**Self-driving serving robot with three open trays**

**Who and why**
- A restaurant wants food and empties carried between kitchen and tables, so that waiters stay with the guests.
- Guests and staff load and unload it by hand.

**Volume and cost**
- Built to order, one a year.
- Parts and bought items up to €9,000, with no money for tools.

**Carrying**
- 10 kg on each tray, its middle up to 80 mm off centre.
- Four 150 mm plates on each tray; 210 mm bottles on at least two.
- A person may lean on its top with 200 N.

**Size and mass**
- At most 520 mm wide and 1,150 mm high.
- Turns on the spot within a 750 mm circle.
- At most 40 kg empty, so two people can lift it up a step.

**Driving**
- 1.2 m/s on the level; 1:12 ramps; door strips 8 mm high.
- Finds its own way, and notices people and stairs.
- From full speed, fully loaded on a dry floor, stops within 0.7 m.
- Stays put on the ramp without power.
- Emergency stop buttons to IEC 60947-5, within reach from front and rear.

**Power**
- 25.2 V battery, for the customer's 29.4 V, 4 A chargers.
- 4 hours at a mean 90 W.
- Staff can take the battery out with the robot standing.

**Surroundings**
- Indoors, IP20. A glass spilt on a tray must not reach the electronics.

**Must fit**
- The customer's touch screen: 262 × 158 × 12 mm, VESA 75 back.

**Our shop and suppliers**
- In house: assembly, electronics bench, milling, turning, sheet work, welding.
- Outside: casting, moulding, 3D printing, laser and water-jet cutting, circuit boards, rubber, springs, painting.

# The design

## 63 kg on a ramp

The trays carry 30 kg. I budget 28.5 kg for the robot but work the load cases at 33 kg, so 63 kg laden. A 1:12 ramp pulls it back with 63 × 9.81 × 0.083 = 51 N. Starting uphill at 0.5 m/s² adds 32 N, so the tyres must push with 83 N.

## Turning inside 750 mm

Two driven wheels steer the robot by their difference in speed. With the axle near the back and castors in front, say 180 mm behind the middle, the front corners of a 420 × 550 mm base would sweep about 970 mm. With the axle in the middle, the sweep is 660 mm. That layout needs castors at both ends, so there are four, at 134 mm to each side and 205 mm fore and aft.

## Keeping the drive wheels on the floor

Six rigid wheels fail at a door strip. When the front castors stand on 8 mm, the middle of the body rises about 4 mm and the drive wheels hang. Sprung castors would cure this, but the trays would tilt with every off-centre load. I therefore fix the castors to the deck and spring the drive wheels.

Each wheel sits on a milled aluminium carrier, which slides on two 12 mm guide rods in ball bushings. Two springs of 38 N and 35 N of own weight press each tyre down with about 110 N, whatever the load. Travel is 9.5 mm each way, between rubber buffers.

The price is limited grip. Starting up the ramp needs a friction of 83 / 220 = 0.38.

## Torque and brakes

The 165 mm wheels need 83 × 0.0825 / 2 = 3.4 N m each, plus rolling drag. Hub motors give 6.5 N m rated and 13 N m peak, and 139 rpm is 1.2 m/s. Geared motors of about 120 mm would leave 50 mm between them in the 290 mm between the tyres, where the 130 mm wide battery has to go.

Each hub holds a spring-applied 6 N m brake, released by current. Together they hold 12 / 0.0825 = 145 N against the ramp's 51 N. On a floor with less than 0.66 of friction the tyres slip first. At 0.5 they give 110 N, or 1.75 m/s², so on the brakes alone the robot stops in 0.41 m plus 0.12 m of delay. On ramps and wet floors it drives at 0.5 m/s.

## Holding three trays open to all sides

Two uprights at the rear edge would leave the front free. But 98 N standing 80 mm ahead of the tray's middle would then act 315 mm from them. That is 31 N m into two 40 mm wide roots of 3 mm sheet, or 257 MPa, which is beyond the yield of 5052-H32.

I use a post at the middle of each side and a 108 mm column through the centre. With all 10 kg on the two front plates, 140 mm ahead of the axis, the sheet carries 98 N × 86 mm = 8.4 N m at the column. Over 108 mm of width that is 52 MPa.

The trays stand at 294, 539 and 784 mm, with 240 mm clear above the lower two. Each post is a printed sleeve around a 25 × 2 mm aluminium tube. A push of at most about 140 N at the bridge tips the laden robot forward or back. It bends the two tubes to 64 MPa at the first tray, even if nothing else helps. A 6 mm plate on the bridge ties the post tops together.

## Seeing from a slot

A lidar on top would look over chair legs and bags, and a typical 15 degree downward fan would first meet the floor 4 m away. I put it in the gap between base and lowest tray, where it looks out at table-leg height. The cable spine blocks its view straight back, so four sonars cover the rear corners. The feet of the posts leave a narrow blind sector on each side.

A depth camera under the screen sees the floor from the nose to 6 m ahead. Two front drop sensors look 210 mm ahead of the castors, and two rear ones 170 mm behind them.

## Cables through the middle

The bore of a post tube is 21 mm, too tight for the head's leads with plugs on both ends. The column takes them through 40 × 80 mm openings in the trays, and a neck leads them to the screen. O-rings under each length of column keep spills out. Each motor lead has a free span that takes up the wheel's travel.

## One robot, no tools

Moulds for the skin are out at this volume and cost. Shells, posts and column are printed in carbon-filled PA12 powder, which needs no draft and allows hollow branches and ducts. Plates and trays are flat laser-cut aluminium, with threads tapped in floor plate and deck, so no chassis is milled from solid or welded. Floor plate, deck and trays weigh about 7.5 kg. In steel of the same thickness they would weigh 14 kg more and break the 40 kg limit.

## Power and battery

A 29.4 V charger fits seven lithium cells in series. Six such rows in parallel give 393 Wh, or 4.4 hours at 90 W. The pack is strapped in a sled behind the axle, where it balances the head. The main switch connects it either to the charger or to the robot, never to both.

Motors, castors, bushings, drivers, computer, sensors and switches are bought. The power and controller boards are made to order.

## Building and opening it

Rods, carriers and springs go on the floor plate. The deck is pressed down 12 mm against the springs with about 85 N and screwed on. Boards, release battery, lidar and feet follow, then the wheels from below. Tray, posts and column are stacked three times. Bridge, head and button pod come next, then the battery, nose and tail, and last the tray mats.

For the battery, staff undo two screws, slide off the tail, pull a plug, turn out a thumb screw and draw the sled out. A wheel drops out through the floor plate.

## Check against the brief

- **Tray load, 10 kg each:** met, 52 MPa in the sheet against a yield of about 193 MPa. Loads up to 100 mm off centre keep all castors down on the level.
- **Plates and bottles:** met. Four plates fit each tray: 75 mm to the side and 140 mm fore or aft of the axis, they clear the column by 30 mm and the rim by 12 mm. Two trays have 240 mm clear. The front edge of the top tray has only about 65 mm under the camera.
- **200 N on top:** met in strength, about 30 of the same 193 MPa in the bridge plate without the column's help, but missed in steadiness. At the very end of the bridge, 200 N makes an empty robot lean on its springs.
- **Width, height, turning:** met, at 460 mm, 1,022 mm and 660 mm.
- **Mass:** met on the budget of 28.5 kg, and also at the 33 kg of the load cases; to be weighed.
- **1.2 m/s and ramp:** met by torque. Grip is to be tested. Slowing downhill can just unload the rear castors.
- **8 mm strips:** the suspension's 9.5 mm covers them. The castors need a run-up: from rest, with a centred full load, they ask for about 170 N, and the tyres grip with about 110 N. The controller must therefore back off from a strip where it has stopped, and take a run-up. To be tested.
- **Stopping in 0.7 m:** about 0.63 m, by calculation; to be tested. The brakes alone would take about 0.53 m, but the body may then tip forward by up to 6 degrees for a moment; beyond about 3 degrees the suspension is at its stops and the drive tyres lift. The drivers therefore slow it at 1.4 m/s² before the brakes close, which takes 1.44 / 2.8 + 0.12 = 0.63 m and 0.96 s. A timer on the power board closes the brakes after 1 s, whatever the drivers do. If the wheels don't slow, the controller or its watchdog closes them within 0.1 s, for 0.12 + 0.53 = 0.65 m. With only the timer left, the robot would run about 1.7 m, which misses the 0.7 m: before the robot meets guests, the power board needs a speed check of its own that closes the brakes without the controller. A dead supply closes the brakes at once, and the body may tip as above. Whether the drive tyres stay down at 1.4 m/s², above all on an empty robot, is to be checked on the steadier base described below, and so is the 0.63 m.
- **Holding without power:** met, 145 N against 51 N, if the floor gives a friction of 0.23. Pushing the robot against its brakes can tip it, so the brake release has a small battery of its own on the deck, for when the main one is dead. Its 0.45 Ah feed the two brakes' 0.93 A for about 29 minutes, and the power board keeps it charged. That both brakes release at its 22.2 V is to be tested.
- **Stop buttons:** met for reach, with one on top behind the bridge, 1,019 mm high and about 340 mm behind the screen's top edge, and one at the rear. Their 22.3 mm holes follow the standard; the bought buttons' certificates are to be checked.
- **Finding its way, people and stairs:** to be tested. Above about 0.6 m/s, stairs ahead depend on the camera, because the drop sensors see too late. Stairs are therefore marked on its map when it is set up. Within 2 m of them the controller keeps it to 0.5 m/s, from which it stops in 0.09 + 0.05 = 0.14 m. The nose has no bumper; a blow shows only in the motors' current and following error. It needs one that opens the stop loop. How far it reaches round the corners and how much it gives are to be worked out with the steadier base, for at full speed the robot runs on 0.63 m after a touch.
- **Voltage and 4 hours:** voltage met, 25.2 V. The 4.4 hours are the new battery's full nominal capacity, a thin margin; to be tested. Below 92% of that capacity it misses the 4 hours, so a larger pack and the room for it are to be worked out.
- **Battery removal:** met, the 137 mm wide sled passes between spacers 152 mm apart.
- **IP20 and spills:** IP20 is missed, and spills are to be tested. The column is sealed against each tray, but the base's seams only overlap and its underside is open around the castors and drive wheels. The seams need sealing strips, and the openings around all six wheels need guards that keep fingers out of the base. Their shape is to be worked out once the steadier base settles where the castors swing.
- **Screen:** met, VESA 75.
- **€9,000:** not costed; prices for all parts and bought items have to be added up before anything is ordered. Printing without moulds, flat laser-cut plates and bought hub motors serve it.

At 33 kg, an empty robot starts to lean at a push on the bridge of roughly 14 N sideways, 16 N forward or 24 N backward, and a lighter one sooner, estimates still to be tested, so a firm touch on the screen can rock it. Steady tyre pressure doesn't excuse that: the base needs ballast low down and castors further out on all sides, within 40 kg, 520 mm of width and the 750 mm circle. How much of each is to be worked out for pushes from all sides, for 200 N at the bridge's end and for slowing down the ramp; it will cost ramp grip, suspension travel and part of the front drop sensors' 210 mm, of which the stop near stairs needs 140 mm.

The model that follows doesn't have the steadier base, bumper, wheel guards, speed check, larger battery or sealing strips yet. Before the robot meets guests it must have the first four. Battery, strips and sealing can be settled in trials without guests.

design.py (build123d, millimetres) builds the pieces and their assembly, and ends with product, the parts list, where each made piece names the folder of its shop programs. Its other words: bodies: what moves as one, the first standing still; joins: how the copies of a body hold; joints: a tree, each at 0 in the pose drawn; stops: copies that meet at the end of a range; rolls: how it runs on the floor; springs: their two ends; cables: drawn only; order: each copy with the way it comes from, and how far; show: about six seconds of the product at work; along: threaded on before the wire is fixed; carries: the load of its use; yearly: how many are made in a year; spec: the ratings, loads, sizes and flows of such a product; drives: what moves each axis; tools: tool points with their payload. Part 1 of 3:

FILE: design.py
"""Three-tray steward robot: two braked hub motors on sprung guides, four castors, a lidar under the trays and a screen. Its front is -y."""

import functools
import math

from build123d import *


# Base skin
BASE_W, BASE_L, BASE_TOP, SKIRT_Z = 420, 550, 180, 36
NOSE_R, EDGE_R = 70, 45
SEAM_X, SEAM_GAP = 113, 0.6
WALL, LAP, PLAY = 3, 7, 0.3  # skin, the lip under a seam, and room beside printed faces
ARCH_Y = 112  # seam between wheel arch and corner shell
SHELL_BOSS_D, SHELL_BOSS_H = 13, 12
CORNER_SCREWS = [(186, -246), (190, -141)]
COVER_SCREW, GRIP_X, GRIP_W, GRIP_L = (100, 70), 99, 12, 8  # nose and tail each have two screws on top, and grip the deck's edge
SONAR_D, SONAR_BOSS, SONAR_Z, SONAR_X = 16, 8, 92, 130  # each rear corner has one in its back and one in its round
VENTS, VENT_PITCH, VENT_W, VENT_L, VENT_Z = 13, 12, 4, 26, 84

# Chassis
PLATE_T, FLOOR_Z, DECK_Z = 4, 40, 126
FLOOR_TOP, DECK_TOP = FLOOR_Z + PLATE_T, DECK_Z + PLATE_T
FLOOR_W, FLOOR_L, DECK_W, DECK_L, PLATE_R = 410, 540, 400, 524, 40
SPACER_D, SPACER_L, SIDE_SPACER, END_SPACER = 12, DECK_Z - FLOOR_TOP, (165, 126), (82, 254)
END_TAP, END_DRILL = 15, 19  # M6 in spacers and guide rods
FOOT_BOLTS = [(150, 98), (188, 98)]
GROMMET_D, GROMMETS = 30, [(-82, -82), (82, -82), (76, -214), (-50, 177), (-176, 152), (176, 152)]
DECK_WINDOWS = [((-41, 112), 68, 62), ((41, 112), 68, 62), ((0, -32), 64, 64), ((-58, -158), 66, 64), ((56, -152), 62, 54),
                ((-56, -228), 64, 28), ((0, 231), 120, 36)]  # they lighten it: middle, width, length
STRIP_W, STRIP_T, STRIP_END, STRIP_HOLE, STRIP_HOLE_D = 4, 3, 228, (70, -239), 16

# Drive and suspension
# All four castors are fixed to the deck and carry the body. Each drive wheel slides on two upright rods, and two coil springs press it on the floor
# with 110 N, whatever the load and wherever it lies. It follows 9.5 mm of ridge or dip; the foot of a 1:12 ramp takes 8.5.
# All six wheels stay down on the level at 0.5 m/s2, and standing on a 1:12 ramp, empty, or with each tray's load centred within 100 mm of the
# column's axis; slowing down that ramp can just unload the rear castors. An emergency stop can lift them. On the brakes alone the body then leans on the springs
# by up to 6 degrees for a moment, and they set it down again.
TYRE_D, TYRE_W, TRACK = 165, 46, 336
AXLE_Z, AXLE_D, AXLE_AF, AXLE_L = TYRE_D / 2, 16, 14, 75
WELL_W, WELL_FLOOR_Y, WELL_DECK_Y, WELL_RISE, WELL_ROOM = 54, 107, 81, 8, 4
CASTOR_AT, CASTOR_H, CASTOR_D, CASTOR_W, TRAIL = (134, 205), 101, 75, 24, 20
CASTOR_PLATE, CASTOR_PLATE_T, CASTOR_HOLES, CASTOR_WELL_D = 60, 3, 46, 120
RISER_W, RISER_H, RISER_TAP = 12, DECK_Z - CASTOR_H, 11
CARRIER_X, CARRIER_W, CARRIER_L, CARRIER_H = 118, 30, 172, 43
CARRIER_MID = (FLOOR_TOP + DECK_Z) / 2 - AXLE_Z  # heights of the carrier count from the axle
CARRIER_TOP, CARRIER_FOOT = CARRIER_MID + CARRIER_H / 2, CARRIER_MID - CARRIER_H / 2
CHANNEL_W, CHANNEL_Z, CHANNEL_R = 63, -8.2, 7
ROD_D, ROD_Y = 12, 71
BUSHING_D, BUSHING_L, BUSHING_GROOVES, GROOVE_D, GROOVE_W = 21, 57, 46, 20, 1.3  # LM12LUU
CIRCLIP_D, CIRCLIP_T = 25, 1.2  # DIN 471, 21 x 1.2
SPRING_Y, POCKET_D, POCKET_DEPTH = 45, 22, 36
SPRING_D, SPRING_WIRE, SPRING_COILS, SPRING_FREE = 20, 1.8, 10, 77  # 1.8 N/mm, and 38 N as it stands; wheel and carrier weigh 35 N
SPRING_SEAT = AXLE_Z + CARRIER_TOP - POCKET_DEPTH
SPRING_L = DECK_Z - SPRING_SEAT
PILOT_D, PILOT_H = 16, 5
DROPOUT_X, DROPOUT_L = 86, 60  # the axle and its nut leave through the floor plate
SLOT_W, SLOT_R = AXLE_AF + 0.1, 4.1
AXLE_SEAT = TRACK / 2 - CARRIER_X - CARRIER_W / 2  # from the tyre's middle to the collar that the nut draws against the carrier
CLAMP_L, CLAMP_SCREWS, CLAMP_TAP, CLAMP_DRILL = 48, (14, 30), 14, 18
STOP_D, STOP_H = 15, 10
TRAVEL = (SPACER_L - CARRIER_H) / 2 - STOP_H

# Electrics
BATTERY_W, BATTERY_L, BATTERY_H, BATTERY_Y = 130, 150, 72, 80  # it lies behind the axle, against the weight of the head
CRADLE_T, CRADLE_WALL, CRADLE_H, CRADLE_TAIL_W, HANDLE_Y, THUMB_Y = 4, 3.5, 14, 64, 222, 250
TONGUE_W, TONGUE_L, DOCK_L, DOCK_H, DOCK_SCREW_X = (64, 48), 13, 18, 8, 41
DOCK_Y = BATTERY_Y - BATTERY_L / 2 - CRADLE_WALL - 0.5 - DOCK_L / 2
STRAP_W, STRAP_T, STRAP_Y, STRAP_WAY = 25, 1.5, 40, 2
INLET_AT, INLET_HOLES, INLET_H = (-12, 177), 26, 10  # the battery's XT60 socket
XT60_NOSE, XT60_GRIP = (13.6, 6), 0.06
DRIVER_YS, DRIVER_SIZE, DRIVER_HOLES = (-138, -216), (75, 118, 33), 108  # right and left; they lie across, 17 mm clear of the swivelling castors
DROP_WALL, REAR_DROP_X, REAR_DROP_DEPTH, REAR_DROP_TILT = 4, 160, 10, 45
SPEAKER_AT, SPEAKER_D, SPEAKER_HOLES = (-108, -110), 40, 34
FAN_AT, FAN_HOLES = (26, -229), 50
BOARD_T, STANDOFF_L, STANDOFF_D = 1.6, 12, 4.2
BOARD_Z = DECK_Z + STANDOFF_L
COMPUTER_AT, COMPUTER_SIZE, COMPUTER_HOLES = (-58, -170), (100, 79), (92, 58)
SINK_Y, SINK_H, SINK_FAN, SINK_FAN_T = -12, 22, 40, 7  # the computer's heat sink, and the fan that it feeds itself
PORT_DEPTH, COMPUTER_PORTS = 8, {"12 V": (-34, 8), "speaker": (-18, 6), "lidar": (2, 9), "screen": (22, 6), "camera": (22, 14)}  # across and up
CONTROL_AT, CONTROL_SIZE, CONTROL_HOLES = (56, -150), (96, 80), (86, 70)
POWER_AT, POWER_SIZE, POWER_HOLES, POWER_MIDDLE = (0, 112), (180, 90), (170, 80), [(0, -28), (0, 28)]
POWER_SOCKETS = {"battery": (60, 45), "left driver": (44, -45), "right driver": (67, -45), "computer": (-74, -38), "lidar": (-63, -38), "screen": (-52, -38), "controller": (-32, -38),
                 "head": (-8, -38), "left brake": (9, -38), "right brake": (24, -38), "lower stop": (-60, 38), "charger": (-14, 38), "release battery": (-82, 28)}
CONTROL_SOCKETS = {"power": (-22, 33), "left driver": (2, 33), "right driver": (20, 33), "sonar 1": (42, 21), "sonar 2": (42, 7), "sonar 3": (42, -7), "sonar 4": (42, -21),
                   "fan": (-30, -33), "light": (-14, -33), "drop 1": (-2, -33), "drop 2": (8, -33), "drop 3": (18, -33), "drop 4": (28, -33), "computer": (-42, 0)}
RELEASE_PACK_AT, RELEASE_PACK_SIZE = (-89, 186), (26, 48, 34)  # it releases the brakes when the main battery is dead
PANEL_W, PANEL_T, PANEL_R, PANEL_Y, PANEL_Z, PANEL_UP = 180, 3, 4, 220, 154.5, 20  # it stands on the deck, in a niche of the tail
PANEL_STOP_X, PANEL_SWITCH_X, PANEL_FUSE_X, PANEL_SOCKET_X = -60, -8, 32, 68
BUTTON_HOLE, BUTTON_NOTCH, SOCKET_HOLE, SWITCH_HOLE = 22.3, (3.2, 24.1), 16.3, 12.3  # IEC 60947-5-1 for 22 mm operators; GX16 socket

# Trays and frame
TRAY_W, TRAY_L, TRAY_R, TRAY_T = 384, 470, 95, 3
FIRST_TRAY, PITCH = 294, 245
LEVELS = [FIRST_TRAY + k * PITCH for k in range(3)]
RIM_W, RIM_T, MAT_T = 8, 4, 2
POST_X, JAW_Y, NODE_X = 198, 102, (177, 230)
EAR_X, EAR_Y, NODE_SCREW_Y, LUG_T = 215, (64, 84), 62, 8  # the tray's ears, clamped in the nodes
CORE_D, CORE_WALL, CORE_Z, CORE_L = 25, 2, 205, 645
COLUMN_D, COLUMN_SCREW, FLUTE_W = 108, 30, 3
WAY_W, WAY_L, WAY_R = 40, 80, 10  # the cables' way through each tray
SEAL_BORE, SEAL_CORD, SEAL_GROOVE = 95, 3, (3.9, 2.3)  # an O-ring under each length of column keeps spills out of it
SADDLE_W, SADDLE_Y, SADDLE_Z = 12, (44.5, 47.5), 90  # the head's cables hang from it
BRIDGE_Z, BRIDGE_W, BRIDGE_L, BRIDGE_H, BEAM_H, BEAM_SEAT = 993, 444, 110, 25, 12, 5
BRIDGE_PLATE_W, BRIDGE_PLATE_L, BRIDGE_PLATE_T, BRIDGE_SCREW = 410, 106, 6, (194, 26)
CROWN_H = BRIDGE_Z - LEVELS[2]
LIDAR_Y, LIDAR_Z, LIDAR_D, LIDAR_H, LIDAR_PINS = -32, 186, 103, 72, 88.9
LIDAR_THREAD, LIDAR_THREAD_L, LIDAR_SCREW_L = (6.35, 1.27), 7.1, 15.9  # 1/4-20 UNC
LIDAR_GLAND = (4, 12)  # length and height
SPINE_W, SPINE_Y, PEDESTAL_SCREWS = 46, (24, 54), [(-70, -32), (70, -32), (-48, 44), (48, 44)]

# Sections of the posts: height, inner x, outer x, half length, and how far the tips bow in to the tray
NODE_UP = [(0, *NODE_X, JAW_Y, 10), (6, *NODE_X, 98, 10), (11, 178, 229, 82, 8), (16, 179, 228, 58, 5), (26, 180, 224, 36, 2), (44, 179, 220, 26, 0)]
NODE_DOWN = [(-42, 175, 220, 28, 0), (-26, 174, 223, 42, 3), (-16, 175, 227, 72, 7), (-8, 176, 229, 96, 10), (-SEAM_GAP, *NODE_X, JAW_Y, 10)]
POST_ROWS = NODE_UP + [(75, 178, 219, 22, 0), (125, 178, 219, 21, 0), (175, 177, 220, 23, 0)] + [(PITCH + z, *row) for z, *row in NODE_DOWN]
FOOT_ROWS = [(138, 146, 203, 100, 0), (170, 152, 210, 82, 0), (184, 162, 212, 56, 0), (202, 172, 214, 36, 0), (228, 177, 217, 27, 0)] + [(FIRST_TRAY + z, *row) for z, *row in NODE_DOWN]
CROWN_ROWS = NODE_UP + [(95, 177, 215, 21, 0), (150, 173, 210, 20, 0), (178, 172, 209, 24, 0), (197, 172, 212, 34, 0), (CROWN_H, 170, 219, 46, 0)]
# The branch that carries the screen: x, y, height over the top tray, radius
BRANCH_ROWS = [(201, -22, -14, 16), (200, -56, 18, 18), (195, -90, 54, 18), (184, -122, 90, 18), (169, -152, 122, 18), (161, -167, 148, 18), (160, -160, 172, 18), (167, -132, 183, 17), (180, -85, 186, 15), (189, -40, 187, 14), (192, -4, 188, 14)]
KNEE = (160, -164, 150)

# Head, in the screen's own frame: x across, y back from the glass, z up from its lower edge
HEAD = Pos(0, -278, 866) * Rot(-10, 0, 0)
SCREEN_W, SCREEN_H, SCREEN_T, SCREEN_R = 262, 158, 12, 7
VESA, VESA_Z = 75, 85  # VESA MIS-D 75, four M4
HOUSING_W, HOUSING_H, HOUSING_T, WING_Z = 302, 142, 24, (16, 120)
LIP_W, LIP_H, LIP_T = (152, 126), 14, 4
PAD_X, PAD_Z, PAD_SCREWS, PAD_T = 116, 74, 56, 5
NECK_D = 44
# The camera looks down its own -z, 48 degrees below level, and sees 40 degrees up and down from there: the floor from the nose to 6 m ahead,
# and table tops within 0.75 m
CAMERA = Pos(0, 41, 1) * Rot(-32, 0, 0)
CAMERA_SIZE, CAMERA_HOLES = (90, 25, 25), 60
# A straight duct takes its plug and lead to a slot under the neck. The slot is open at the neck's mouth, so the head slides on with the lead plugged
DUCT_D, DUCT_L, NECK_SLOT_W, NECK_SLOT_Y = 26, 68, 10, 92
# The front drop sensors look down from behind the screen, past trays and nose, at the floor ahead of the castors and outside the tyres
DROP_AT, DROP_SPLAY, DROP_POD_W, DROP_POD_H = (78, 36, 8), 9, 32, 68
# The pod behind the column's top carries the upper stop button and the brake release, and is the column's hatch
POD_W, POD_Y, POD_Z, POD_TOP, POD_FLANGE_W, POD_SCREW = 52, (56, 116), 128, 4, 82, (34, 182)
HATCH_TOP, BUTTON_Y, RELEASE_Z = 194, 88, 146

CLEAR = {3: 3.4, 4: 4.5, 5: 5.5, 6: 6.6}
TAP_DRILL = {3: 2.5, 4: 3.3, 5: 4.2, 6: 5.0}
INSERT_L = {4: 8, 5: 10, 6: 12}
WASHER_T = {4: 0.8, 5: 1, 6: 1.6}
UP = (Align.CENTER, Align.CENTER, Align.MIN)
DOWN = (Align.CENTER, Align.CENTER, Align.MAX)
FLIP = Rot(180, 0, 0)
BACK = Rot(-90, 0, 0)  # turns z to the rear
SIDES = [Rot(0, 0, 0), Rot(0, 0, 180)]
FAR = 600


def four(*spots):
    """Each spot in all four quarters."""
    return [(sx * x, sy * y) for x, y in spots for sx, sy in ((1, -1), (1, 1), (-1, 1), (-1, -1))]


def grid(centre, size):
    return [(centre[0] + x, centre[1] + y) for x, y in four((size[0] / 2, size[1] / 2))]


def both(spot):
    """A spot on the right, and its twin on the left."""
    return [spot, (-spot[0], spot[1])]


CASTORS = four(CASTOR_AT)
CASTOR_BOLTS = [spot for at in CASTORS for spot in grid(at, (CASTOR_HOLES, CASTOR_HOLES))]
PANEL_SCREWS = both(END_SPACER)
SPACERS = four(SIDE_SPACER) + both((END_SPACER[0], -END_SPACER[1])) + PANEL_SCREWS
RODS, SPRINGS, TOP_STOPS = four((CARRIER_X, ROD_Y)), four((CARRIER_X, SPRING_Y)), both((CARRIER_X, 0))
SHELL_SCREWS, COVER_SCREWS = four(*[(x, -y) for x, y in CORNER_SCREWS]), four(COVER_SCREW)
DRIVER_SCREWS, DOCK_SCREWS = [spot for y in DRIVER_YS for spot in both((DRIVER_HOLES / 2, y))], both((DOCK_SCREW_X, DOCK_Y))
INLET_SCREWS = [(INLET_AT[0], INLET_AT[1] + s * INLET_HOLES / 2) for s in (-1, 1)]
SPEAKER_SCREWS, FAN_SCREWS = grid(SPEAKER_AT, (SPEAKER_HOLES,) * 2), grid(FAN_AT, (FAN_HOLES,) * 2)
STANDOFFS = grid(COMPUTER_AT, COMPUTER_HOLES) + grid(CONTROL_AT, CONTROL_HOLES) + grid(POWER_AT, POWER_HOLES) + [(POWER_AT[0] + x, POWER_AT[1] + y) for x, y in POWER_MIDDLE]
FLOOR_TAPS = {5: [(0, THUMB_Y)], 4: DRIVER_SCREWS + DOCK_SCREWS + SPRINGS, 3: SPEAKER_SCREWS}
DECK_TAPS = {4: PEDESTAL_SCREWS + FAN_SCREWS + TOP_STOPS + SPRINGS, 3: INLET_SCREWS}
NODE_SCREWS = [(POST_X, -NODE_SCREW_Y), (POST_X, NODE_SCREW_Y)]
COLUMN_LOW = [(COLUMN_SCREW, COLUMN_SCREW), (-COLUMN_SCREW, -COLUMN_SCREW)]
COLUMN_HIGH = [(COLUMN_SCREW, -COLUMN_SCREW), (-COLUMN_SCREW, COLUMN_SCREW)]
BRIDGE_SCREWS = four(BRIDGE_SCREW)
HEAD_ON_TRAY = Pos(0, 0, -LEVELS[2]) * HEAD
HEAD_DROPS = [Pos(s * DROP_AT[0], *DROP_AT[1:]) * Rot(0, -s * DROP_SPLAY, 0) for s in (1, -1)]
POD_FIXINGS = [Pos(x, POD_Y[0], z) * BACK for x, z in both(POD_SCREW)]
PANEL = Pos(0, PANEL_Y, PANEL_Z) * BACK
PANEL_FOOT_Y, PANEL_FOOT_L = PANEL_Z - DECK_TOP, DECK_L / 2 - PANEL_Y


def rear_sensors(s):
    """In the right (1) or left (-1) rear corner: the sonar in its back, the sonar in its round, and the drop sensor."""
    round_middle = Pos(s * (BASE_W / 2 - EDGE_R), BASE_L / 2 - EDGE_R, SONAR_Z)
    return [Pos(s * SONAR_X, BASE_L / 2, SONAR_Z) * BACK, round_middle * Rot(0, 0, -s * 45) * Pos(0, EDGE_R, 0) * BACK,
            Pos(s * REAR_DROP_X, BASE_L / 2 - REAR_DROP_DEPTH, SONAR_Z) * Rot(REAR_DROP_TILT - 180, 0, 0)]


def zone(x=(-FAR, FAR), y=(-FAR, FAR), z=(-FAR, FAR)):
    return Solid.make_box(x[1] - x[0], y[1] - y[0], z[1] - z[0], Plane((x[0], y[0], z[0])))


def eased(rows, count):
    """Rows at even steps, on curves that pass through the given ones and never overshoot them."""
    steps = [math.hypot(b[0] - a[0], max(abs(v - u) for u, v in zip(a[1:], b[1:]))) for a, b in zip(rows, rows[1:])]
    rates = [[(v - u) / h for u, v in zip(a, b)] for a, b, h in zip(rows, rows[1:], steps)]
    slopes = [rates[0], *([2 * p * q / (p + q) if p * q > 0 else 0 for p, q in zip(a, b)] for a, b in zip(rates, rates[1:])), rates[-1]]
    out = []
    for i in range(count):
        s, k = i * sum(steps) / (count - 1), 0
        while k < len(steps) - 1 and s > steps[k]:
            s, k = s - steps[k], k + 1
        t, h = s / steps[k], steps[k]
        out.append([(1 + 2 * t) * (1 - t) ** 2 * a + t * (1 - t) ** 2 * h * p + t * t * (3 - 2 * t) * b + t * t * (t - 1) * h * q for a, b, p, q in zip(rows[k], rows[k + 1], slopes[k], slopes[k + 1])])
    return out


def trunk(rows, count=40):
    """An upright member that flares into its nodes, lofted through bowed ovals."""
    turns, wires = [math.radians(a) for a in range(180, 540, 30)], []
    for z, x0, x1, half, bow in eased(rows, count):
        points = [((x0 + x1) / 2 + (x1 - x0) / 2 * math.cos(t) - bow * math.sin(t) ** 2, half * math.sin(t), z) for t in turns]
        wires.append(Wire([Edge.make_spline(points, periodic=True, parameters=list(range(len(turns) + 1)))]))
    return Solid.make_loft(wires)


def bough(rows, wall=0, start=0, count=24):
    """A round member along a curve; with wall, the room inside it."""
    path = Edge.make_spline([row[:3] for row in rows])
    marks, wires = [path.param_at_point(row[:3]) for row in rows], []
    for k in range(count):
        t = start + (1 - start) * k / (count - 1)
        i = min(max(j for j, mark in enumerate(marks) if mark <= t + 1e-6), len(rows) - 2)
        radius, way = rows[i][3] + (rows[i + 1][3] - rows[i][3]) * (t - marks[i]) / (marks[i + 1] - marks[i]), path % t
        wires.append(Wire.make_circle(radius - wall, Plane(path @ t, x_dir=Vector(-1, 0, 0) + way * way.X, z_dir=way)))
    return Solid.make_loft(wires)


@functools.cache
def hull(inset=0):
    """The base's outer body, or the room that lies inset inside it."""
    with BuildPart() as p:
        Box(BASE_W - 2 * inset, BASE_L - 2 * inset, BASE_TOP - inset, align=UP)
        fillet(p.edges().filter_by(Axis.X).group_by(Axis.Z)[-1], NOSE_R - inset)
        fillet([e for f in p.faces().filter_by(Axis.X) for e in f.edges() if e.center().Z > 1], EDGE_R - inset)
    return p.part.solid()


def insert_holes(d, *places):
    """Holes for heat-set inserts, each down the -z of its place, with a lead-in."""
    with Locations(*places):
        Cylinder((d + 1) / 2, INSERT_L[d] + 2, align=DOWN, mode=Mode.SUBTRACT)
        Cone((d + 1) / 2, (d + 1) / 2 + 0.4, 0.4, align=DOWN, mode=Mode.SUBTRACT)


def tapped(d, depth, drilled, *places):
    """Tapped holes, each down the -z of its place."""
    with Locations(*places):
        Cylinder(d / 2, depth, align=DOWN, mode=Mode.SUBTRACT)
        Cylinder(TAP_DRILL[d] / 2, drilled, align=DOWN, mode=Mode.SUBTRACT)


def button_hole():
    """In a sketch: the hole for a 22 mm operator, with its notch against turning."""
    Circle(BUTTON_HOLE / 2)
    Rectangle(BUTTON_NOTCH[0], BUTTON_NOTCH[1] - BUTTON_HOLE / 2, align=(Align.CENTER, Align.MAX))


def holes(d, spots):
    with Locations(*spots):
        Circle(d / 2, mode=Mode.SUBTRACT)


# ---- Chassis ----


def make_floor_plate():
    with BuildPart() as p:
        with BuildSketch():
            RectangleRounded(FLOOR_W, FLOOR_L, PLATE_R)
            with GridLocations(TRACK, 0, 2, 1):
                RectangleRounded(WELL_W, 2 * WELL_FLOOR_Y, 6, mode=Mode.SUBTRACT)
            with GridLocations(TRACK / 2 + DROPOUT_X, 0, 2, 1):
                RectangleRounded(TRACK / 2 - DROPOUT_X, DROPOUT_L, 6, mode=Mode.SUBTRACT)
            holes(CASTOR_WELL_D, CASTORS)
            holes(CLEAR[6], SPACERS + RODS)
            holes(CLEAR[4], SHELL_SCREWS)
            holes(STRIP_HOLE_D, [STRIP_HOLE])
            with Locations(SPEAKER_AT):
                Circle(3.5, mode=Mode.SUBTRACT)
                with PolarLocations(12, 6):
                    Circle(3.5, mode=Mode.SUBTRACT)
            for d, spots in FLOOR_TAPS.items():
                holes(d, spots)
        extrude(amount=PLATE_T)
    return p.part


def make_deck():
    with BuildPart() as p:
        with BuildSketch() as s:
            RectangleRounded(DECK_W, DECK_L, PLATE_R)
            with GridLocations(TRACK + WELL_W, 0, 2, 1):
                RectangleRounded(2 * WELL_W, 2 * WELL_DECK_Y, 6, mode=Mode.SUBTRACT)
            fillet([v for v in s.vertices() if abs(v.X) > DECK_W / 2 - 1 and abs(v.Y) < WELL_DECK_Y + 1], 3)
            for middle, w, l in DECK_WINDOWS:
                with Locations(middle):
                    RectangleRounded(w, l, 12, mode=Mode.SUBTRACT)
            holes(CLEAR[6], SPACERS + RODS + four(*FOOT_BOLTS))
            holes(CLEAR[5], CASTOR_BOLTS)
            holes(GROMMET_D, GROMMETS)
            holes(FAN_HOLES + 4, [FAN_AT])
            holes(STANDOFF_D, STANDOFFS)
            for d, spots in DECK_TAPS.items():
                holes(d, spots)
        extrude(amount=PLATE_T)
    return p.part


def pillar(d):
    """It stands between floor plate and deck, and is tapped at both ends."""
    with BuildPart() as p:
        Cylinder(d / 2, SPACER_L, align=UP)
        chamfer(p.edges().filter_by(GeomType.CIRCLE), 0.5)
        tapped(6, END_TAP, END_DRILL, Pos(0, 0, SPACER_L), FLIP)
    return p.part


def make_spacer():
    return pillar(SPACER_D)


def make_guide_rod():  # of ground shafting, 12 h6; its screws are tightened with the carrier on it, which sets the pair parallel
    return pillar(ROD_D)


def sleeve(d, bore, length):
    with BuildPart() as p:
        with BuildSketch():
            Circle(d / 2)
            Circle(bore / 2, mode=Mode.SUBTRACT)
        extrude(amount=length)
    return p.part


def make_castor_spacer():  # two under the deck for each castor
    with BuildPart() as p:
        Box(RISER_W, CASTOR_PLATE, RISER_H, align=UP)
        tapped(5, RISER_TAP, RISER_H, *[Pos(0, s * CASTOR_HOLES / 2, 0) * end for s in (-1, 1) for end in (Pos(0, 0, RISER_H), FLIP)])
    return p.part


def carrier_outline():
    """The carrier from the side, about the axle, with the channel in which the axle's clamp lies."""
    with BuildSketch() as s:
        with Locations((0, CARRIER_MID)):
            RectangleRounded(CARRIER_L, CARRIER_H, 3)
        with Locations((0, CHANNEL_Z)):
            RectangleRounded(CHANNEL_W, CARRIER_H, CHANNEL_R, align=(Align.CENTER, Align.MAX), mode=Mode.SUBTRACT)
        fillet([s.vertices().sort_by_distance(corner)[0] for corner in both((CHANNEL_W / 2, CARRIER_FOOT))], 2)
    return s.sketch


def make_wheel_carrier():  # its origin is on the axle
    outline = carrier_outline()
    with BuildPart() as p:
        with BuildSketch(Plane.YZ):
            add(outline)
            with Locations((0, AXLE_D / 2)):  # open downward: the springs seat the axle, and the wheel drops out
                RectangleRounded(SLOT_W, 2 * AXLE_D, SLOT_R, align=(Align.CENTER, Align.MAX), mode=Mode.SUBTRACT)
        extrude(amount=CARRIER_W / 2, both=True)
        with Locations((0, 0, CARRIER_TOP)):
            with GridLocations(0, 2 * ROD_Y, 1, 2):  # 21 H7
                CounterSinkHole(BUSHING_D / 2, BUSHING_D / 2 + 0.4, counter_sink_angle=90)
            with GridLocations(0, 2 * SPRING_Y, 1, 2):
                CounterSinkHole(POCKET_D / 2, POCKET_D / 2 + 0.8, POCKET_DEPTH, counter_sink_angle=90)
        tapped(5, CLAMP_TAP, CLAMP_DRILL, *[Pos(x, y, CHANNEL_Z) * FLIP for x, y in grid((0, 0), CLAMP_SCREWS)])
    return p.part


def make_suspension_spring():
    return sleeve(SPRING_D, SPRING_D - 2 * SPRING_WIRE, SPRING_L)


def make_spring_pilot():  # under the deck, it centres the upper end of a spring
    with BuildPart() as p:
        Cylinder(PILOT_D / 2, PILOT_H, align=UP)
        chamfer(p.edges().group_by(Axis.Z)[-1], 2)
        Hole(CLEAR[4] / 2)
    return p.part


def make_axle_clamp():  # seats on the carrier, ties the slot's jaws and closes it 0.2 under the axle, which its nut holds at 50 N m
    with BuildPart() as p:
        with BuildSketch():
            RectangleRounded(CARRIER_W - 1, CLAMP_L, 4)
            holes(CLEAR[5], grid((0, 0), CLAMP_SCREWS))
        extrude(amount=PLATE_T)
    return p.part


def make_battery_cradle():  # a sled: the battery is strapped in it, and it is drawn out to the rear by its handle
    w, l, end = BATTERY_W + 2 * CRADLE_WALL, BATTERY_L + 2 * CRADLE_WALL, DECK_L / 2 - BATTERY_Y
    with BuildPart() as p:
        with BuildSketch():
            RectangleRounded(w, l, 6)
            RectangleRounded(CRADLE_TAIL_W, end, 6, align=(Align.CENTER, Align.MIN))
        extrude(amount=CRADLE_H)
        with BuildSketch(Plane.XY.offset(CRADLE_T)):
            RectangleRounded(BATTERY_W + 1, BATTERY_L + 1, 3)
            with Locations((0, l / 2)):
                Rectangle(CRADLE_TAIL_W - 2 * WALL, end, align=(Align.CENTER, Align.MIN))
        extrude(amount=CRADLE_H, mode=Mode.SUBTRACT)
        with BuildSketch():  # the tongue that finds the dock
            Polygon((-TONGUE_W[0] / 2, -l / 2), (-TONGUE_W[1] / 2, -l / 2 - TONGUE_L), (TONGUE_W[1] / 2, -l / 2 - TONGUE_L), (TONGUE_W[0] / 2, -l / 2), align=None)
        extrude(amount=CRADLE_T)
        chamfer(p.edges().group_by(Axis.Y)[0].filter_by(Axis.X), 1.2)
        with BuildSketch(Plane.XZ.offset(BATTERY_Y - HANDLE_Y)):
            RectangleRounded(CRADLE_TAIL_W, 52, 8, align=(Align.CENTER, Align.MIN))
            with Locations((0, 29)):
                RectangleRounded(CRADLE_TAIL_W - 14, 28, 8, mode=Mode.SUBTRACT)
        extrude(amount=8)
        with GridLocations(0, 2 * STRAP_Y, 1, 2):  # ways for the straps
            Box(w, STRAP_W + 4, STRAP_WAY, align=UP, mode=Mode.SUBTRACT)
            with GridLocations(BATTERY_W + 8, 0, 2, 1):
                Box(12, STRAP_W + 4, CRADLE_H, align=UP, mode=Mode.SUBTRACT)
        with Locations((0, THUMB_Y - BATTERY_Y, CRADLE_T)):
            Hole(CLEAR[5] / 2 + PLAY)
    return p.part


def make_cradle_dock():
    with BuildPart() as p:
        with BuildSketch():
            RectangleRounded(2 * DOCK_SCREW_X + 12, DOCK_L, 3)
            holes(CLEAR[4], both((DOCK_SCREW_X, 0)))
        extrude(amount=PAD_T)
        Box(2 * DOCK_SCREW_X - 12, DOCK_L, DOCK_H, align=UP)
        with BuildSketch():
            mouth, floor = (TONGUE_W[0] / 2 + PLAY, DOCK_L / 2 + 0.5), (TONGUE_W[1] / 2 + PLAY, DOCK_L / 2 + 0.5 - TONGUE_L)
            Polygon(*both(mouth), (-floor[0], floor[1]), (-floor[0], floor[1] - 1), (floor[0], floor[1] - 1), floor, align=None)
        extrude(amount=CRADLE_T + PLAY, mode=Mode.SUBTRACT)
    return p.part


# ---- Base shells ----


def shell_bosses(spots):
    """Feet that stand on the floor plate, each webbed to the nearest wall and drilled for an M4 insert."""
    for x, y in spots:
        out_x, out_y = x - (BASE_W / 2 - EDGE_R), min(y + BASE_L / 2 - EDGE_R, 0)
        with Locations(Pos(x, y, FLOOR_TOP) * Rot(0, 0, math.degrees(math.atan2(out_y, out_x)))):
            Cylinder(SHELL_BOSS_D / 2, SHELL_BOSS_H, align=UP)
            Box(EDGE_R - math.hypot(out_x, out_y) - 1.5, SHELL_BOSS_D, SHELL_BOSS_H, align=(Align.MIN, Align.CENTER, Align.MIN))
        insert_holes(4, Pos(x, y, FLOOR_TOP) * FLIP)


def centre_shell(y, end):
    """The nose (end -1) or the tail (1). It slides on until its grips take the deck's edge, and carries no wire."""
    edge = DECK_L / 2
    with BuildPart() as p:
        add(hull() & zone((SEAM_GAP / 2 - SEAM_X, SEAM_X - SEAM_GAP / 2), y, (SKIRT_Z, FAR)))
        add(hull(WALL), mode=Mode.SUBTRACT)
        with Locations((0, LIDAR_Y, BASE_TOP)):
            Cylinder(LIDAR_D / 2 + 1, 4 * WALL, mode=Mode.SUBTRACT)
        for x in (-GRIP_X, GRIP_X):
            with BuildSketch(Plane.YZ.offset(x)):
                middle, gap, mouth = DECK_Z + PLATE_T / 2, PLATE_T / 2 + PLAY, edge - GRIP_L
                half = [(edge + 8, 7), (mouth, 7), (mouth, gap + 1.5), (mouth + 3, gap), (edge + 0.5, gap)]
                Polygon(*[(end * u, middle + v) for u, v in half + [(u, -v) for u, v in half[::-1]]], align=None)
            extrude(amount=GRIP_W / 2, both=True)
        with Locations(*[(x, y, BASE_TOP) for x, y in both((COVER_SCREW[0], end * COVER_SCREW[1]))]):
            Hole(CLEAR[4] / 2 + PLAY, 2 * WALL)
    return p.part


def make_nose_shell():
    return centre_shell((-FAR, LIDAR_Y - SEAM_GAP / 2), -1)


def make_tail_shell():  # it is the hatch for battery, fuses and power board
    niche, sill = PANEL_W / 2 + 0.5, DECK_TOP + PANEL_T
    with BuildPart() as p:
        add(centre_shell((LIDAR_Y + SEAM_GAP / 2, FAR), 1))
        add(zone((-SPINE_W / 2 - 0.5, SPINE_W / 2 + 0.5), (LIDAR_Y, SPINE_Y[1] + 0.5), (DECK_TOP, FAR)), mode=Mode.SUBTRACT)
        cheeks = zone((-niche - WALL, niche + WALL), (PANEL_Y - PANEL_T, FAR), (DECK_TOP + PLAY, FAR)) - zone((-niche, niche), (0, DECK_L / 2 + 0.5))
        add(cheeks & hull(1))
        add(zone((-niche, niche), (PANEL_Y + PLAY, FAR), (sill, FAR)), mode=Mode.SUBTRACT)
        with BuildSketch(Plane(Pos(0, BASE_L / 2, VENT_Z) * BACK)):
            with GridLocations(VENT_PITCH, 0, VENTS, 1):
                SlotOverall(VENT_L, VENT_W, rotation=90)
        extrude(amount=-2 * WALL, mode=Mode.SUBTRACT)
    return p.part


def side_shell(y):
    """A length of the right side, solid, with the rebate on which nose and tail lie."""
    with BuildPart() as p:
        add(hull() & zone((SEAM_X - LAP, FAR), y, (SKIRT_Z, FAR)))
        add(zone((0, SEAM_X + SEAM_GAP / 2)) - hull(WALL + SEAM_GAP), mode=Mode.SUBTRACT)
        add(zone((0, SEAM_X + SEAM_GAP / 2), z=(0, FLOOR_TOP + 2)), mode=Mode.SUBTRACT)
        add(hull(WALL) & zone(z=(0, FLOOR_TOP + 2)), mode=Mode.SUBTRACT)
    return p.part


@functools.cache
def make_front_right_shell():
    with BuildPart() as p:
        add(side_shell((-FAR, -ARCH_Y - SEAM_GAP / 2)))
        add(hull(WALL) & zone((SEAM_X + LAP, FAR)), mode=Mode.SUBTRACT)
        add(hull(2 * WALL), mode=Mode.SUBTRACT)
        shell_bosses(CORNER_SCREWS)
    return p.part


def make_front_left_shell():
    with BuildPart() as p:
        add(make_front_right_shell().mirror(Plane.YZ))
    return p.part


@functools.cache
def make_rear_right_shell():
    with BuildPart() as p:
        add(make_front_right_shell().mirror(Plane.XZ))
        *sonars, drop = rear_sensors(1)
        with Locations(*sonars):
            Cylinder(SONAR_D / 2 + 4, SONAR_BOSS, align=DOWN)
        add(Solid.make_cylinder(SONAR_D / 2 + 6.5, 40, Plane(drop).offset(-DROP_WALL)) & hull(1))
        with Locations(drop):
            Cylinder(SONAR_D / 2 + 3.5, 40, align=UP, mode=Mode.SUBTRACT)
        with Locations(*sonars, drop):
            Cylinder(SONAR_D / 2 + PLAY, 2 * SONAR_BOSS, align=DOWN, mode=Mode.SUBTRACT)
    return p.part


def make_rear_left_shell():
    with BuildPart() as p:
        add(make_rear_right_shell().mirror(Plane.YZ))
    return p.part


def panel_holes():
    with BuildSketch() as s:
        with Locations((PANEL_STOP_X, 0)):
            button_hole()
        for x, d in ((PANEL_SWITCH_X, SWITCH_HOLE), (PANEL_FUSE_X, SOCKET_HOLE), (PANEL_SOCKET_X, SOCKET_HOLE)):
            with Locations((x, 0)):
                Circle(d / 2)
    return s.sketch


def make_service_panel():  # an angle whose foot is the floor of the niche
    with BuildPart() as p:
        with BuildSketch(Plane.YZ) as s:
            Polygon((-PANEL_UP, 0), (-PANEL_UP, -PANEL_T), (PANEL_FOOT_Y, -PANEL_T), (PANEL_FOOT_Y, PANEL_FOOT_L), (PANEL_FOOT_Y - PANEL_T, PANEL_FOOT_L), (PANEL_FOOT_Y - PANEL_T, 0), align=None)
            for corner, radius in (((PANEL_FOOT_Y, -PANEL_T), PANEL_R + PANEL_T), ((PANEL_FOOT_Y - PANEL_T, 0), PANEL_R)):
                fillet(s.vertices().sort_by_distance(corner)[0], radius)
        extrude(amount=PANEL_W / 2, both=True)
        fillet(p.edges().group_by(Axis.Y)[0].filter_by(Axis.Z) + p.edges().group_by(Axis.Z)[-1].filter_by(Axis.Y), PANEL_T)
        extrude(panel_holes(), amount=-PANEL_T, mode=Mode.SUBTRACT)
        with Locations(*[Pos(x, PANEL_FOOT_Y, y - PANEL_Y) * BACK for x, y in PANEL_SCREWS]):
            Hole(CLEAR[6] / 2, PANEL_T)
    return p.part


# ---- Trays and side frames ----


@functools.cache
def tray_outline(grow=0):
    with BuildSketch() as s:
        RectangleRounded(TRAY_W, TRAY_L, TRAY_R)
        ear = [(TRAY_W / 2, -EAR_Y[1]), (EAR_X, -EAR_Y[0]), (EAR_X, EAR_Y[0]), (TRAY_W / 2, EAR_Y[1])]
        Polygon(*ear, *[(-x, -y) for x, y in ear], align=None)
        fillet([v for v in s.vertices() if abs(v.Y) < EAR_Y[1] + 1], 6)
        if grow:
            offset(amount=grow)
    return s.sketch


def make_tray():
    with BuildPart() as p:
        with BuildSketch():
            add(tray_outline())
            holes(CORE_D + 1, [(-POST_X, 0), (POST_X, 0)])
            holes(CLEAR[5], four(NODE_SCREWS[1]) + COLUMN_LOW + COLUMN_HIGH)
            RectangleRounded(WAY_W, WAY_L, WAY_R, mode=Mode.SUBTRACT)
        extrude(amount=-TRAY_T)
    return p.part


def make_tray_rim():
    with BuildPart() as p:
        with BuildSketch():
            RectangleRounded(TRAY_W, TRAY_L, TRAY_R)
            RectangleRounded(TRAY_W - 2 * RIM_W, TRAY_L - 2 * RIM_W, TRAY_R - RIM_W, mode=Mode.SUBTRACT)
            split(bisect_by=Plane.XZ.offset(JAW_Y + 1))
        extrude(amount=RIM_T)
    return p.part


def make_tray_mat():
    with BuildPart() as p:
        with BuildSketch():
            RectangleRounded(TRAY_W - 2 * RIM_W - 1, TRAY_L - 2 * RIM_W - 1, TRAY_R - RIM_W - 0.5)
            with GridLocations(2 * NODE_X[0] + 38, 0, 2, 1):
                RectangleRounded(40, 2 * JAW_Y + 4, 12, mode=Mode.SUBTRACT)
            Circle(COLUMN_D / 2 + 0.5, mode=Mode.SUBTRACT)
            split(bisect_by=Plane.XZ.offset(SEAM_GAP / 2))
        extrude(amount=MAT_T)
    return p.part


def lower_jaw(level):
    """The top of a member: the tray lies in its recess, and two screws pass up through it."""
    extrude(tray_outline(PLAY).moved(Pos(0, 0, level - TRAY_T)), amount=2 * TRAY_T, dir=(0, 0, 1), mode=Mode.SUBTRACT)
    with Locations(*[Pos(x, y, level - TRAY_T - LUG_T - 20) * FLIP for x, y in NODE_SCREWS]):
        CounterBoreHole(CLEAR[5] / 2, 5.5, 20, depth=40)


def upper_jaw():
    """The bottom of a member: it presses on the tray, with a domed boss over each insert."""
    with Locations(*[(x, y, 13) for x, y in NODE_SCREWS]):
        Sphere(11)
    insert_holes(5, *[Pos(x, y, 0) * FLIP for x, y in NODE_SCREWS])


def core_bore(mouth, depth):
    """The core's seat, with a lead-in, down the -z of its mouth."""
    with Locations(Pos(POST_X, 0, 0) * mouth):
        CounterSinkHole(CORE_D / 2 + PLAY, CORE_D / 2 + PLAY + 1, depth, counter_sink_angle=90)


def make_frame_foot():
    well_r, well_x = TYRE_D / 2 + WELL_ROOM, TRACK / 2
    with BuildPart() as p:
        add(side_shell((-ARCH_Y - LAP, ARCH_Y + LAP)))
        for y in ((ARCH_Y - SEAM_GAP / 2, FAR), (-FAR, SEAM_GAP / 2 - ARCH_Y)):  # lips under the corner shells
            add(zone(y=y) - (hull(WALL + SEAM_GAP) & zone((SEAM_X + LAP + 1, FAR), z=(FLOOR_TOP + 2, FAR))), mode=Mode.SUBTRACT)
        add(hull(WALL) & zone(y=(LAP - ARCH_Y, ARCH_Y - LAP), z=(0, DECK_Z)), mode=Mode.SUBTRACT)
        arch = zone((SEAM_X + 2, FAR), (2 - ARCH_Y, ARCH_Y - 2), (DECK_TOP, FAR)) - zone((0, CARRIER_X + 14), (-WELL_DECK_Y - 6, WELL_DECK_Y + 6))
        add(hull(2 * WALL) - arch, mode=Mode.SUBTRACT)
        add(trunk(FOOT_ROWS))
        with BuildSketch(Plane.XY.offset(AXLE_Z + WELL_RISE)):  # wheel well
            with Locations((well_x, 0)):
                RectangleRounded(WELL_W - 2, 2 * well_r, 12)
            split(bisect_by=Plane.XZ)
        revolve(axis=Axis((0, 0, AXLE_Z + WELL_RISE), (1, 0, 0)), mode=Mode.SUBTRACT)
        for s in (-1, 1):  # lugs for the screws of nose and tail
            with Locations((COVER_SCREW[0], s * COVER_SCREW[1], BASE_TOP - WALL)):
                Cylinder(SHELL_BOSS_D / 2, SHELL_BOSS_H, align=DOWN)
                Box(CARRIER_X - COVER_SCREW[0], SHELL_BOSS_D, SHELL_BOSS_H, align=(Align.MIN, Align.CENTER, Align.MAX))
            insert_holes(4, Pos(COVER_SCREW[0], s * COVER_SCREW[1], BASE_TOP - WALL))
        insert_holes(6, *[Pos(x, s * y, DECK_TOP) * FLIP for x, y in FOOT_BOLTS for s in (-1, 1)])
        lower_jaw(FIRST_TRAY)
        core_bore(Pos(0, 0, FIRST_TRAY - TRAY_T), FIRST_TRAY - TRAY_T - CORE_Z)
    return p.part


def make_post():
    with BuildPart() as p:
        add(trunk(POST_ROWS))
        upper_jaw()
        core_bore(FLIP, PITCH)
        lower_jaw(PITCH)
    return p.part


def make_post_core():
    return sleeve(CORE_D, CORE_D - 2 * CORE_WALL, CORE_L)


@functools.cache
def make_right_top_frame():
    pad = Plane(HEAD_ON_TRAY * Pos(PAD_X, HOUSING_T, PAD_Z) * BACK)
    strut = Vector(KNEE) - pad.origin
    with BuildPart() as p:
        add(trunk(CROWN_ROWS))
        add(bough(BRANCH_ROWS) & zone(z=(1, FAR)))
        with BuildSketch(pad.offset(1)):  # strut and pad for the screen housing
            Ellipse(12, 20)
        with BuildSketch(Plane(pad.origin + strut * 0.5, x_dir=pad.x_dir, z_dir=pad.z_dir)):
            Ellipse(11, 14)
        with BuildSketch(Plane(KNEE, x_dir=pad.x_dir, z_dir=pad.z_dir)):
            Ellipse(13, 17)
        loft()
        with BuildSketch(pad):
            SlotOverall(PAD_SCREWS + 22, 30, rotation=90)
            holes(CLEAR[4], [(0, -PAD_SCREWS / 2), (0, PAD_SCREWS / 2)])
        extrude(amount=PAD_T)
        add(bough(BRANCH_ROWS, wall=5, start=0.2), mode=Mode.SUBTRACT)
        with Locations(Pos(*BRANCH_ROWS[2][:3]) * BACK):  # the powder runs out here
            Cylinder(2.5, 40, align=UP, mode=Mode.SUBTRACT)
        with Locations((BRIDGE_SCREW[0] - 2, 0, 60)):
            Cylinder(11, CROWN_H, align=UP, mode=Mode.SUBTRACT)
        core_bore(FLIP, CORE_Z + CORE_L - LEVELS[2] + 2)
        with Locations((POST_X, NODE_SCREW_Y, 13)):
            Sphere(11)
        insert_holes(5, *[Pos(x, y, 0) * FLIP for x, y in NODE_SCREWS], *[Pos(BRIDGE_SCREW[0], s * BRIDGE_SCREW[1], CROWN_H) for s in (-1, 1)])
    return p.part


def make_left_top_frame():
    with BuildPart() as p:
        add(make_right_top_frame().mirror(Plane.YZ))
    return p.part


# ---- Column, bridge and head ----


def column_lugs(spots, z0, z1):
    """Bosses inside the column, each webbed to its wall."""
    for x, y in spots:
        with Locations(Pos(x, y, z0) * Rot(0, 0, math.degrees(math.atan2(y, x)))):
            Cylinder(7, z1 - z0, align=UP)
            Box(COLUMN_D / 2 - math.hypot(x, y) - 2, 14, z1 - z0, align=(Align.MIN, Align.CENTER, Align.MIN))


def column(height):
    """Screws go down one diagonal and inserts wait on the other, so the next length stands a quarter turn on."""
    with BuildPart() as p:
        with BuildSketch():
            Circle(COLUMN_D / 2)
            Circle(COLUMN_D / 2 - WALL, mode=Mode.SUBTRACT)
            with PolarLocations(COLUMN_D / 2 + FLUTE_W / 2 - 1, 4, start_angle=45):
                Circle(FLUTE_W / 2, mode=Mode.SUBTRACT)
        extrude(amount=height)
        column_lugs(COLUMN_LOW + COLUMN_HIGH, 0, LUG_T)
        groove = SEAL_BORE + SEAL_CORD
        add(sleeve(COLUMN_D - WALL, groove - SEAL_GROOVE[0] - WALL, PAD_T))
        add(sleeve(groove + SEAL_GROOVE[0], groove - SEAL_GROOVE[0], SEAL_GROOVE[1]), mode=Mode.SUBTRACT)
        column_lugs(COLUMN_HIGH, height - 14, height)
        with Locations(*COLUMN_LOW):
            Hole(CLEAR[5] / 2, LUG_T)
        with Locations(*COLUMN_HIGH):
            Cone(2.1, 2.5, TRAY_T - 0.5, align=DOWN)
        insert_holes(5, *[Pos(x, y, height) for x, y in COLUMN_HIGH])
    return p.part


def make_column():
    return column(PITCH - TRAY_T)


def make_column_head():
    neck = Plane(HEAD_ON_TRAY * Pos(0, HOUSING_T + 1, VESA_Z) * BACK)
    with BuildPart() as p:
        with BuildSketch(neck):  # duct to the screen
            Circle(NECK_D / 2)
        extrude(amount=-neck.origin.Y)
        add(zone((-POD_FLANGE_W / 2, POD_FLANGE_W / 2), (0, POD_Y[0]), (POD_Z, CROWN_H)))  # seat of the pod
        Cylinder(COLUMN_D / 2 - 1.5, CROWN_H, align=UP, mode=Mode.SUBTRACT)
        add(column(CROWN_H))
        saddle = zone((-SADDLE_W / 2, SADDLE_W / 2), (SADDLE_Y[0], COLUMN_D / 2 - 2), (SADDLE_Z - 8, SADDLE_Z + 8))
        add(saddle - zone(y=(SADDLE_Y[1], FAR), z=(SADDLE_Z - 3, SADDLE_Z + 3)))
        with BuildSketch(neck):
            Circle(NECK_D / 2 - WALL)
        extrude(amount=-neck.origin.Y, mode=Mode.SUBTRACT)
        with BuildSketch(Plane(HEAD_ON_TRAY * Pos(0, HOUSING_T, VESA_Z))):  # the slot for the camera's lead
            SlotOverall(2 * (NECK_SLOT_Y - HOUSING_T), NECK_SLOT_W, rotation=90)
        extrude(amount=-NECK_D, mode=Mode.SUBTRACT)
        add(zone((WALL - POD_W / 2, POD_W / 2 - WALL), (SADDLE_Y[0], FAR), (POD_Z + WALL, HATCH_TOP)), mode=Mode.SUBTRACT)
        insert_holes(4, *POD_FIXINGS)
    return p.part


def make_button_pod():  # the stop button stands up from it, level with the screen's top, where it is struck from any side
    inner = POD_W / 2 - WALL
    with BuildPart() as p:
        add(zone((-POD_W / 2, POD_W / 2), POD_Y, (POD_Z, CROWN_H)))
        fillet(p.edges().filter_by(Axis.Z).group_by(Axis.Y)[-1], 10)
        add(zone((-POD_FLANGE_W / 2, POD_FLANGE_W / 2), (POD_Y[0], POD_Y[0] + PAD_T), (POD_Z, CROWN_H)))
        with BuildSketch(Plane.XY.offset(POD_Z + WALL)):
            with Locations((0, POD_Y[1] - WALL)):
                RectangleRounded(2 * inner, POD_Y[1], 10 - WALL, align=(Align.CENTER, Align.MAX))
        extrude(amount=CROWN_H - POD_TOP - POD_Z - WALL, mode=Mode.SUBTRACT)
        for s in (-1, 1):  # two pilots find the hatch
            with Locations((s * (inner - PLAY - 1), POD_Y[0], (POD_Z + WALL + HATCH_TOP) / 2)):
                Box(2, 2 * WALL, HATCH_TOP - POD_Z - WALL - 2 * PLAY)
                with Locations((s, 0, 0)):
                    Box(2, WALL, HATCH_TOP - POD_Z - WALL - 2 * PLAY, align=(Align.CENTER, Align.MIN, Align.CENTER))
        with BuildSketch(Plane.XY.offset(CROWN_H)):
            with Locations((0, BUTTON_Y)):
                button_hole()
        extrude(amount=-POD_TOP, mode=Mode.SUBTRACT)
        with Locations(Pos(0, POD_Y[1], RELEASE_Z) * BACK):
            Hole(SOCKET_HOLE / 2, WALL)
        with Locations(*POD_FIXINGS):
            Hole(CLEAR[4] / 2, PAD_T)
    return p.part

def make_lidar_pedestal():
    top, cup = FIRST_TRAY - TRAY_T, LIDAR_Z + LIDAR_H + 8
    spine_y, spine_l = sum(SPINE_Y) / 2, SPINE_Y[1] - SPINE_Y[0]
    drum, ledge = LIDAR_D / 2 + 0.5, BASE_TOP - WALL - SEAM_GAP
    with BuildPart() as p:
        with BuildSketch(Plane.XZ.offset(-LIDAR_Y)):  # a drum whose groove takes the edges of nose and tail
            Polygon((drum - WALL, DECK_TOP), (drum, DECK_TOP), (drum, ledge - 8), (drum + 7, ledge - 2), (drum + 7, ledge), (drum, ledge), (drum, BASE_TOP + SEAM_GAP), (COLUMN_D / 2 + 1, BASE_TOP + SEAM_GAP),
                    (COLUMN_D / 2 + 1, LIDAR_Z - 2), (COLUMN_D / 2 - 1, LIDAR_Z), (0, LIDAR_Z), (0, LIDAR_Z - LUG_T), (drum - WALL, LIDAR_Z - LUG_T), align=None)
        revolve(axis=Axis((0, LIDAR_Y, 0), (0, 0, 1)))
        with BuildSketch(Plane(Pos(0, LIDAR_Y, DECK_TOP + 22) * BACK)):  # a key reaches the lidar's screw through here
            RectangleRounded(60, 28, 8)
        extrude(amount=-drum - 1, mode=Mode.SUBTRACT)
        with BuildSketch(Plane.XY.offset(DECK_TOP)):
            with Locations((0, LIDAR_Y)):
                SlotOverall(2 * PEDESTAL_SCREWS[1][0] + 16, 24)
            with Locations((0, spine_y - 6)):
                RectangleRounded(2 * PEDESTAL_SCREWS[3][0] + 16, spine_l + 12, 8)
            holes(2 * (drum - WALL), [(0, LIDAR_Y)])
            holes(CLEAR[4], PEDESTAL_SCREWS)
        extrude(amount=PAD_T)
        with BuildSketch(Plane.XY.offset(cup)):  # the cup that bears the lowest tray
            Circle(COLUMN_D / 2 + 3)
        extrude(amount=top - cup)
        with Locations((0, 0, cup + 4)):
            Cylinder(COLUMN_D / 2 - WALL, top - cup, align=UP, mode=Mode.SUBTRACT)
        column_lugs(COLUMN_LOW, cup + 1, top)
        insert_holes(5, *[Pos(x, y, top) for x, y in COLUMN_LOW])
        with BuildSketch(Plane.XY.offset(DECK_TOP)):  # the spine takes the cables past the lidar
            with Locations((0, spine_y)):
                RectangleRounded(SPINE_W, spine_l, 5)
        extrude(amount=cup + 2 - DECK_TOP)
        with BuildSketch(Plane.XY.offset(DECK_TOP + 3)):
            with Locations((0, spine_y)):
                RectangleRounded(SPINE_W - 2 * WALL, spine_l - 2 * WALL, 3)
        extrude(amount=cup + 6 - DECK_TOP, mode=Mode.SUBTRACT)
        with BuildSketch(Plane(Pos(0, spine_y, DECK_TOP + 22) * BACK)):
            RectangleRounded(SPINE_W - 12, 32, 5)
        extrude(amount=spine_l, mode=Mode.SUBTRACT)
        with BuildSketch(Plane(Pos(0, spine_y, LIDAR_Z + 15) * BACK)):  # the plugs of the lidar's own leads pass here
            RectangleRounded(24, 26, 5)
        extrude(amount=-spine_l / 2 - 1, mode=Mode.SUBTRACT)
        with Locations((0, LIDAR_Y, LIDAR_Z)):
            Hole(7 / 2, LUG_T)
            with GridLocations(LIDAR_PINS, 0, 2, 1):
                Cone(1.8, 1.5, 3, align=UP)
    return p.part


def make_bridge_half():
    screws = [(x, y) for x, y in BRIDGE_SCREWS if x > 0]
    with BuildPart() as p:
        with BuildSketch():
            RectangleRounded(BRIDGE_W, BRIDGE_L, 24)
        with BuildSketch(Plane.XY.offset(BRIDGE_H)):
            RectangleRounded(BRIDGE_PLATE_W + 10, BRIDGE_L - 16, 14)
        loft()
        split(bisect_by=Plane.YZ.offset(SEAM_GAP / 2))
        add(zone((0, BRIDGE_PLATE_W / 2 + PLAY), z=(BEAM_H, FAR)), mode=Mode.SUBTRACT)
        with BuildSketch(Plane.XY.offset(WALL)):  # pockets under the plate
            with Locations(((BRIDGE_SCREW[0] + COLUMN_SCREW) / 2, 0)):
                with GridLocations(72, 46, 2, 2):
                    RectangleRounded(68, 42, 6)
        extrude(amount=BEAM_H, mode=Mode.SUBTRACT)
        with Locations(*screws):
            Hole(CLEAR[5] / 2)
        with Locations((*COLUMN_HIGH[0], BEAM_H)):
            CounterBoreHole(CLEAR[5] / 2, 5.5, BEAM_H - BEAM_SEAT)
    return p.part


def make_bridge_plate():
    with BuildPart() as p:
        with BuildSketch():
            RectangleRounded(BRIDGE_PLATE_W, BRIDGE_PLATE_L, 6)
            holes(CLEAR[5] + 0.5, BRIDGE_SCREWS)
        extrude(amount=BRIDGE_PLATE_T)
    return p.part


def make_bridge_mat():
    with BuildPart() as p:
        with BuildSketch():
            RectangleRounded(BRIDGE_PLATE_W - 2, BRIDGE_PLATE_L - 2, 5)
            holes(12, BRIDGE_SCREWS)
        extrude(amount=MAT_T)
    return p.part
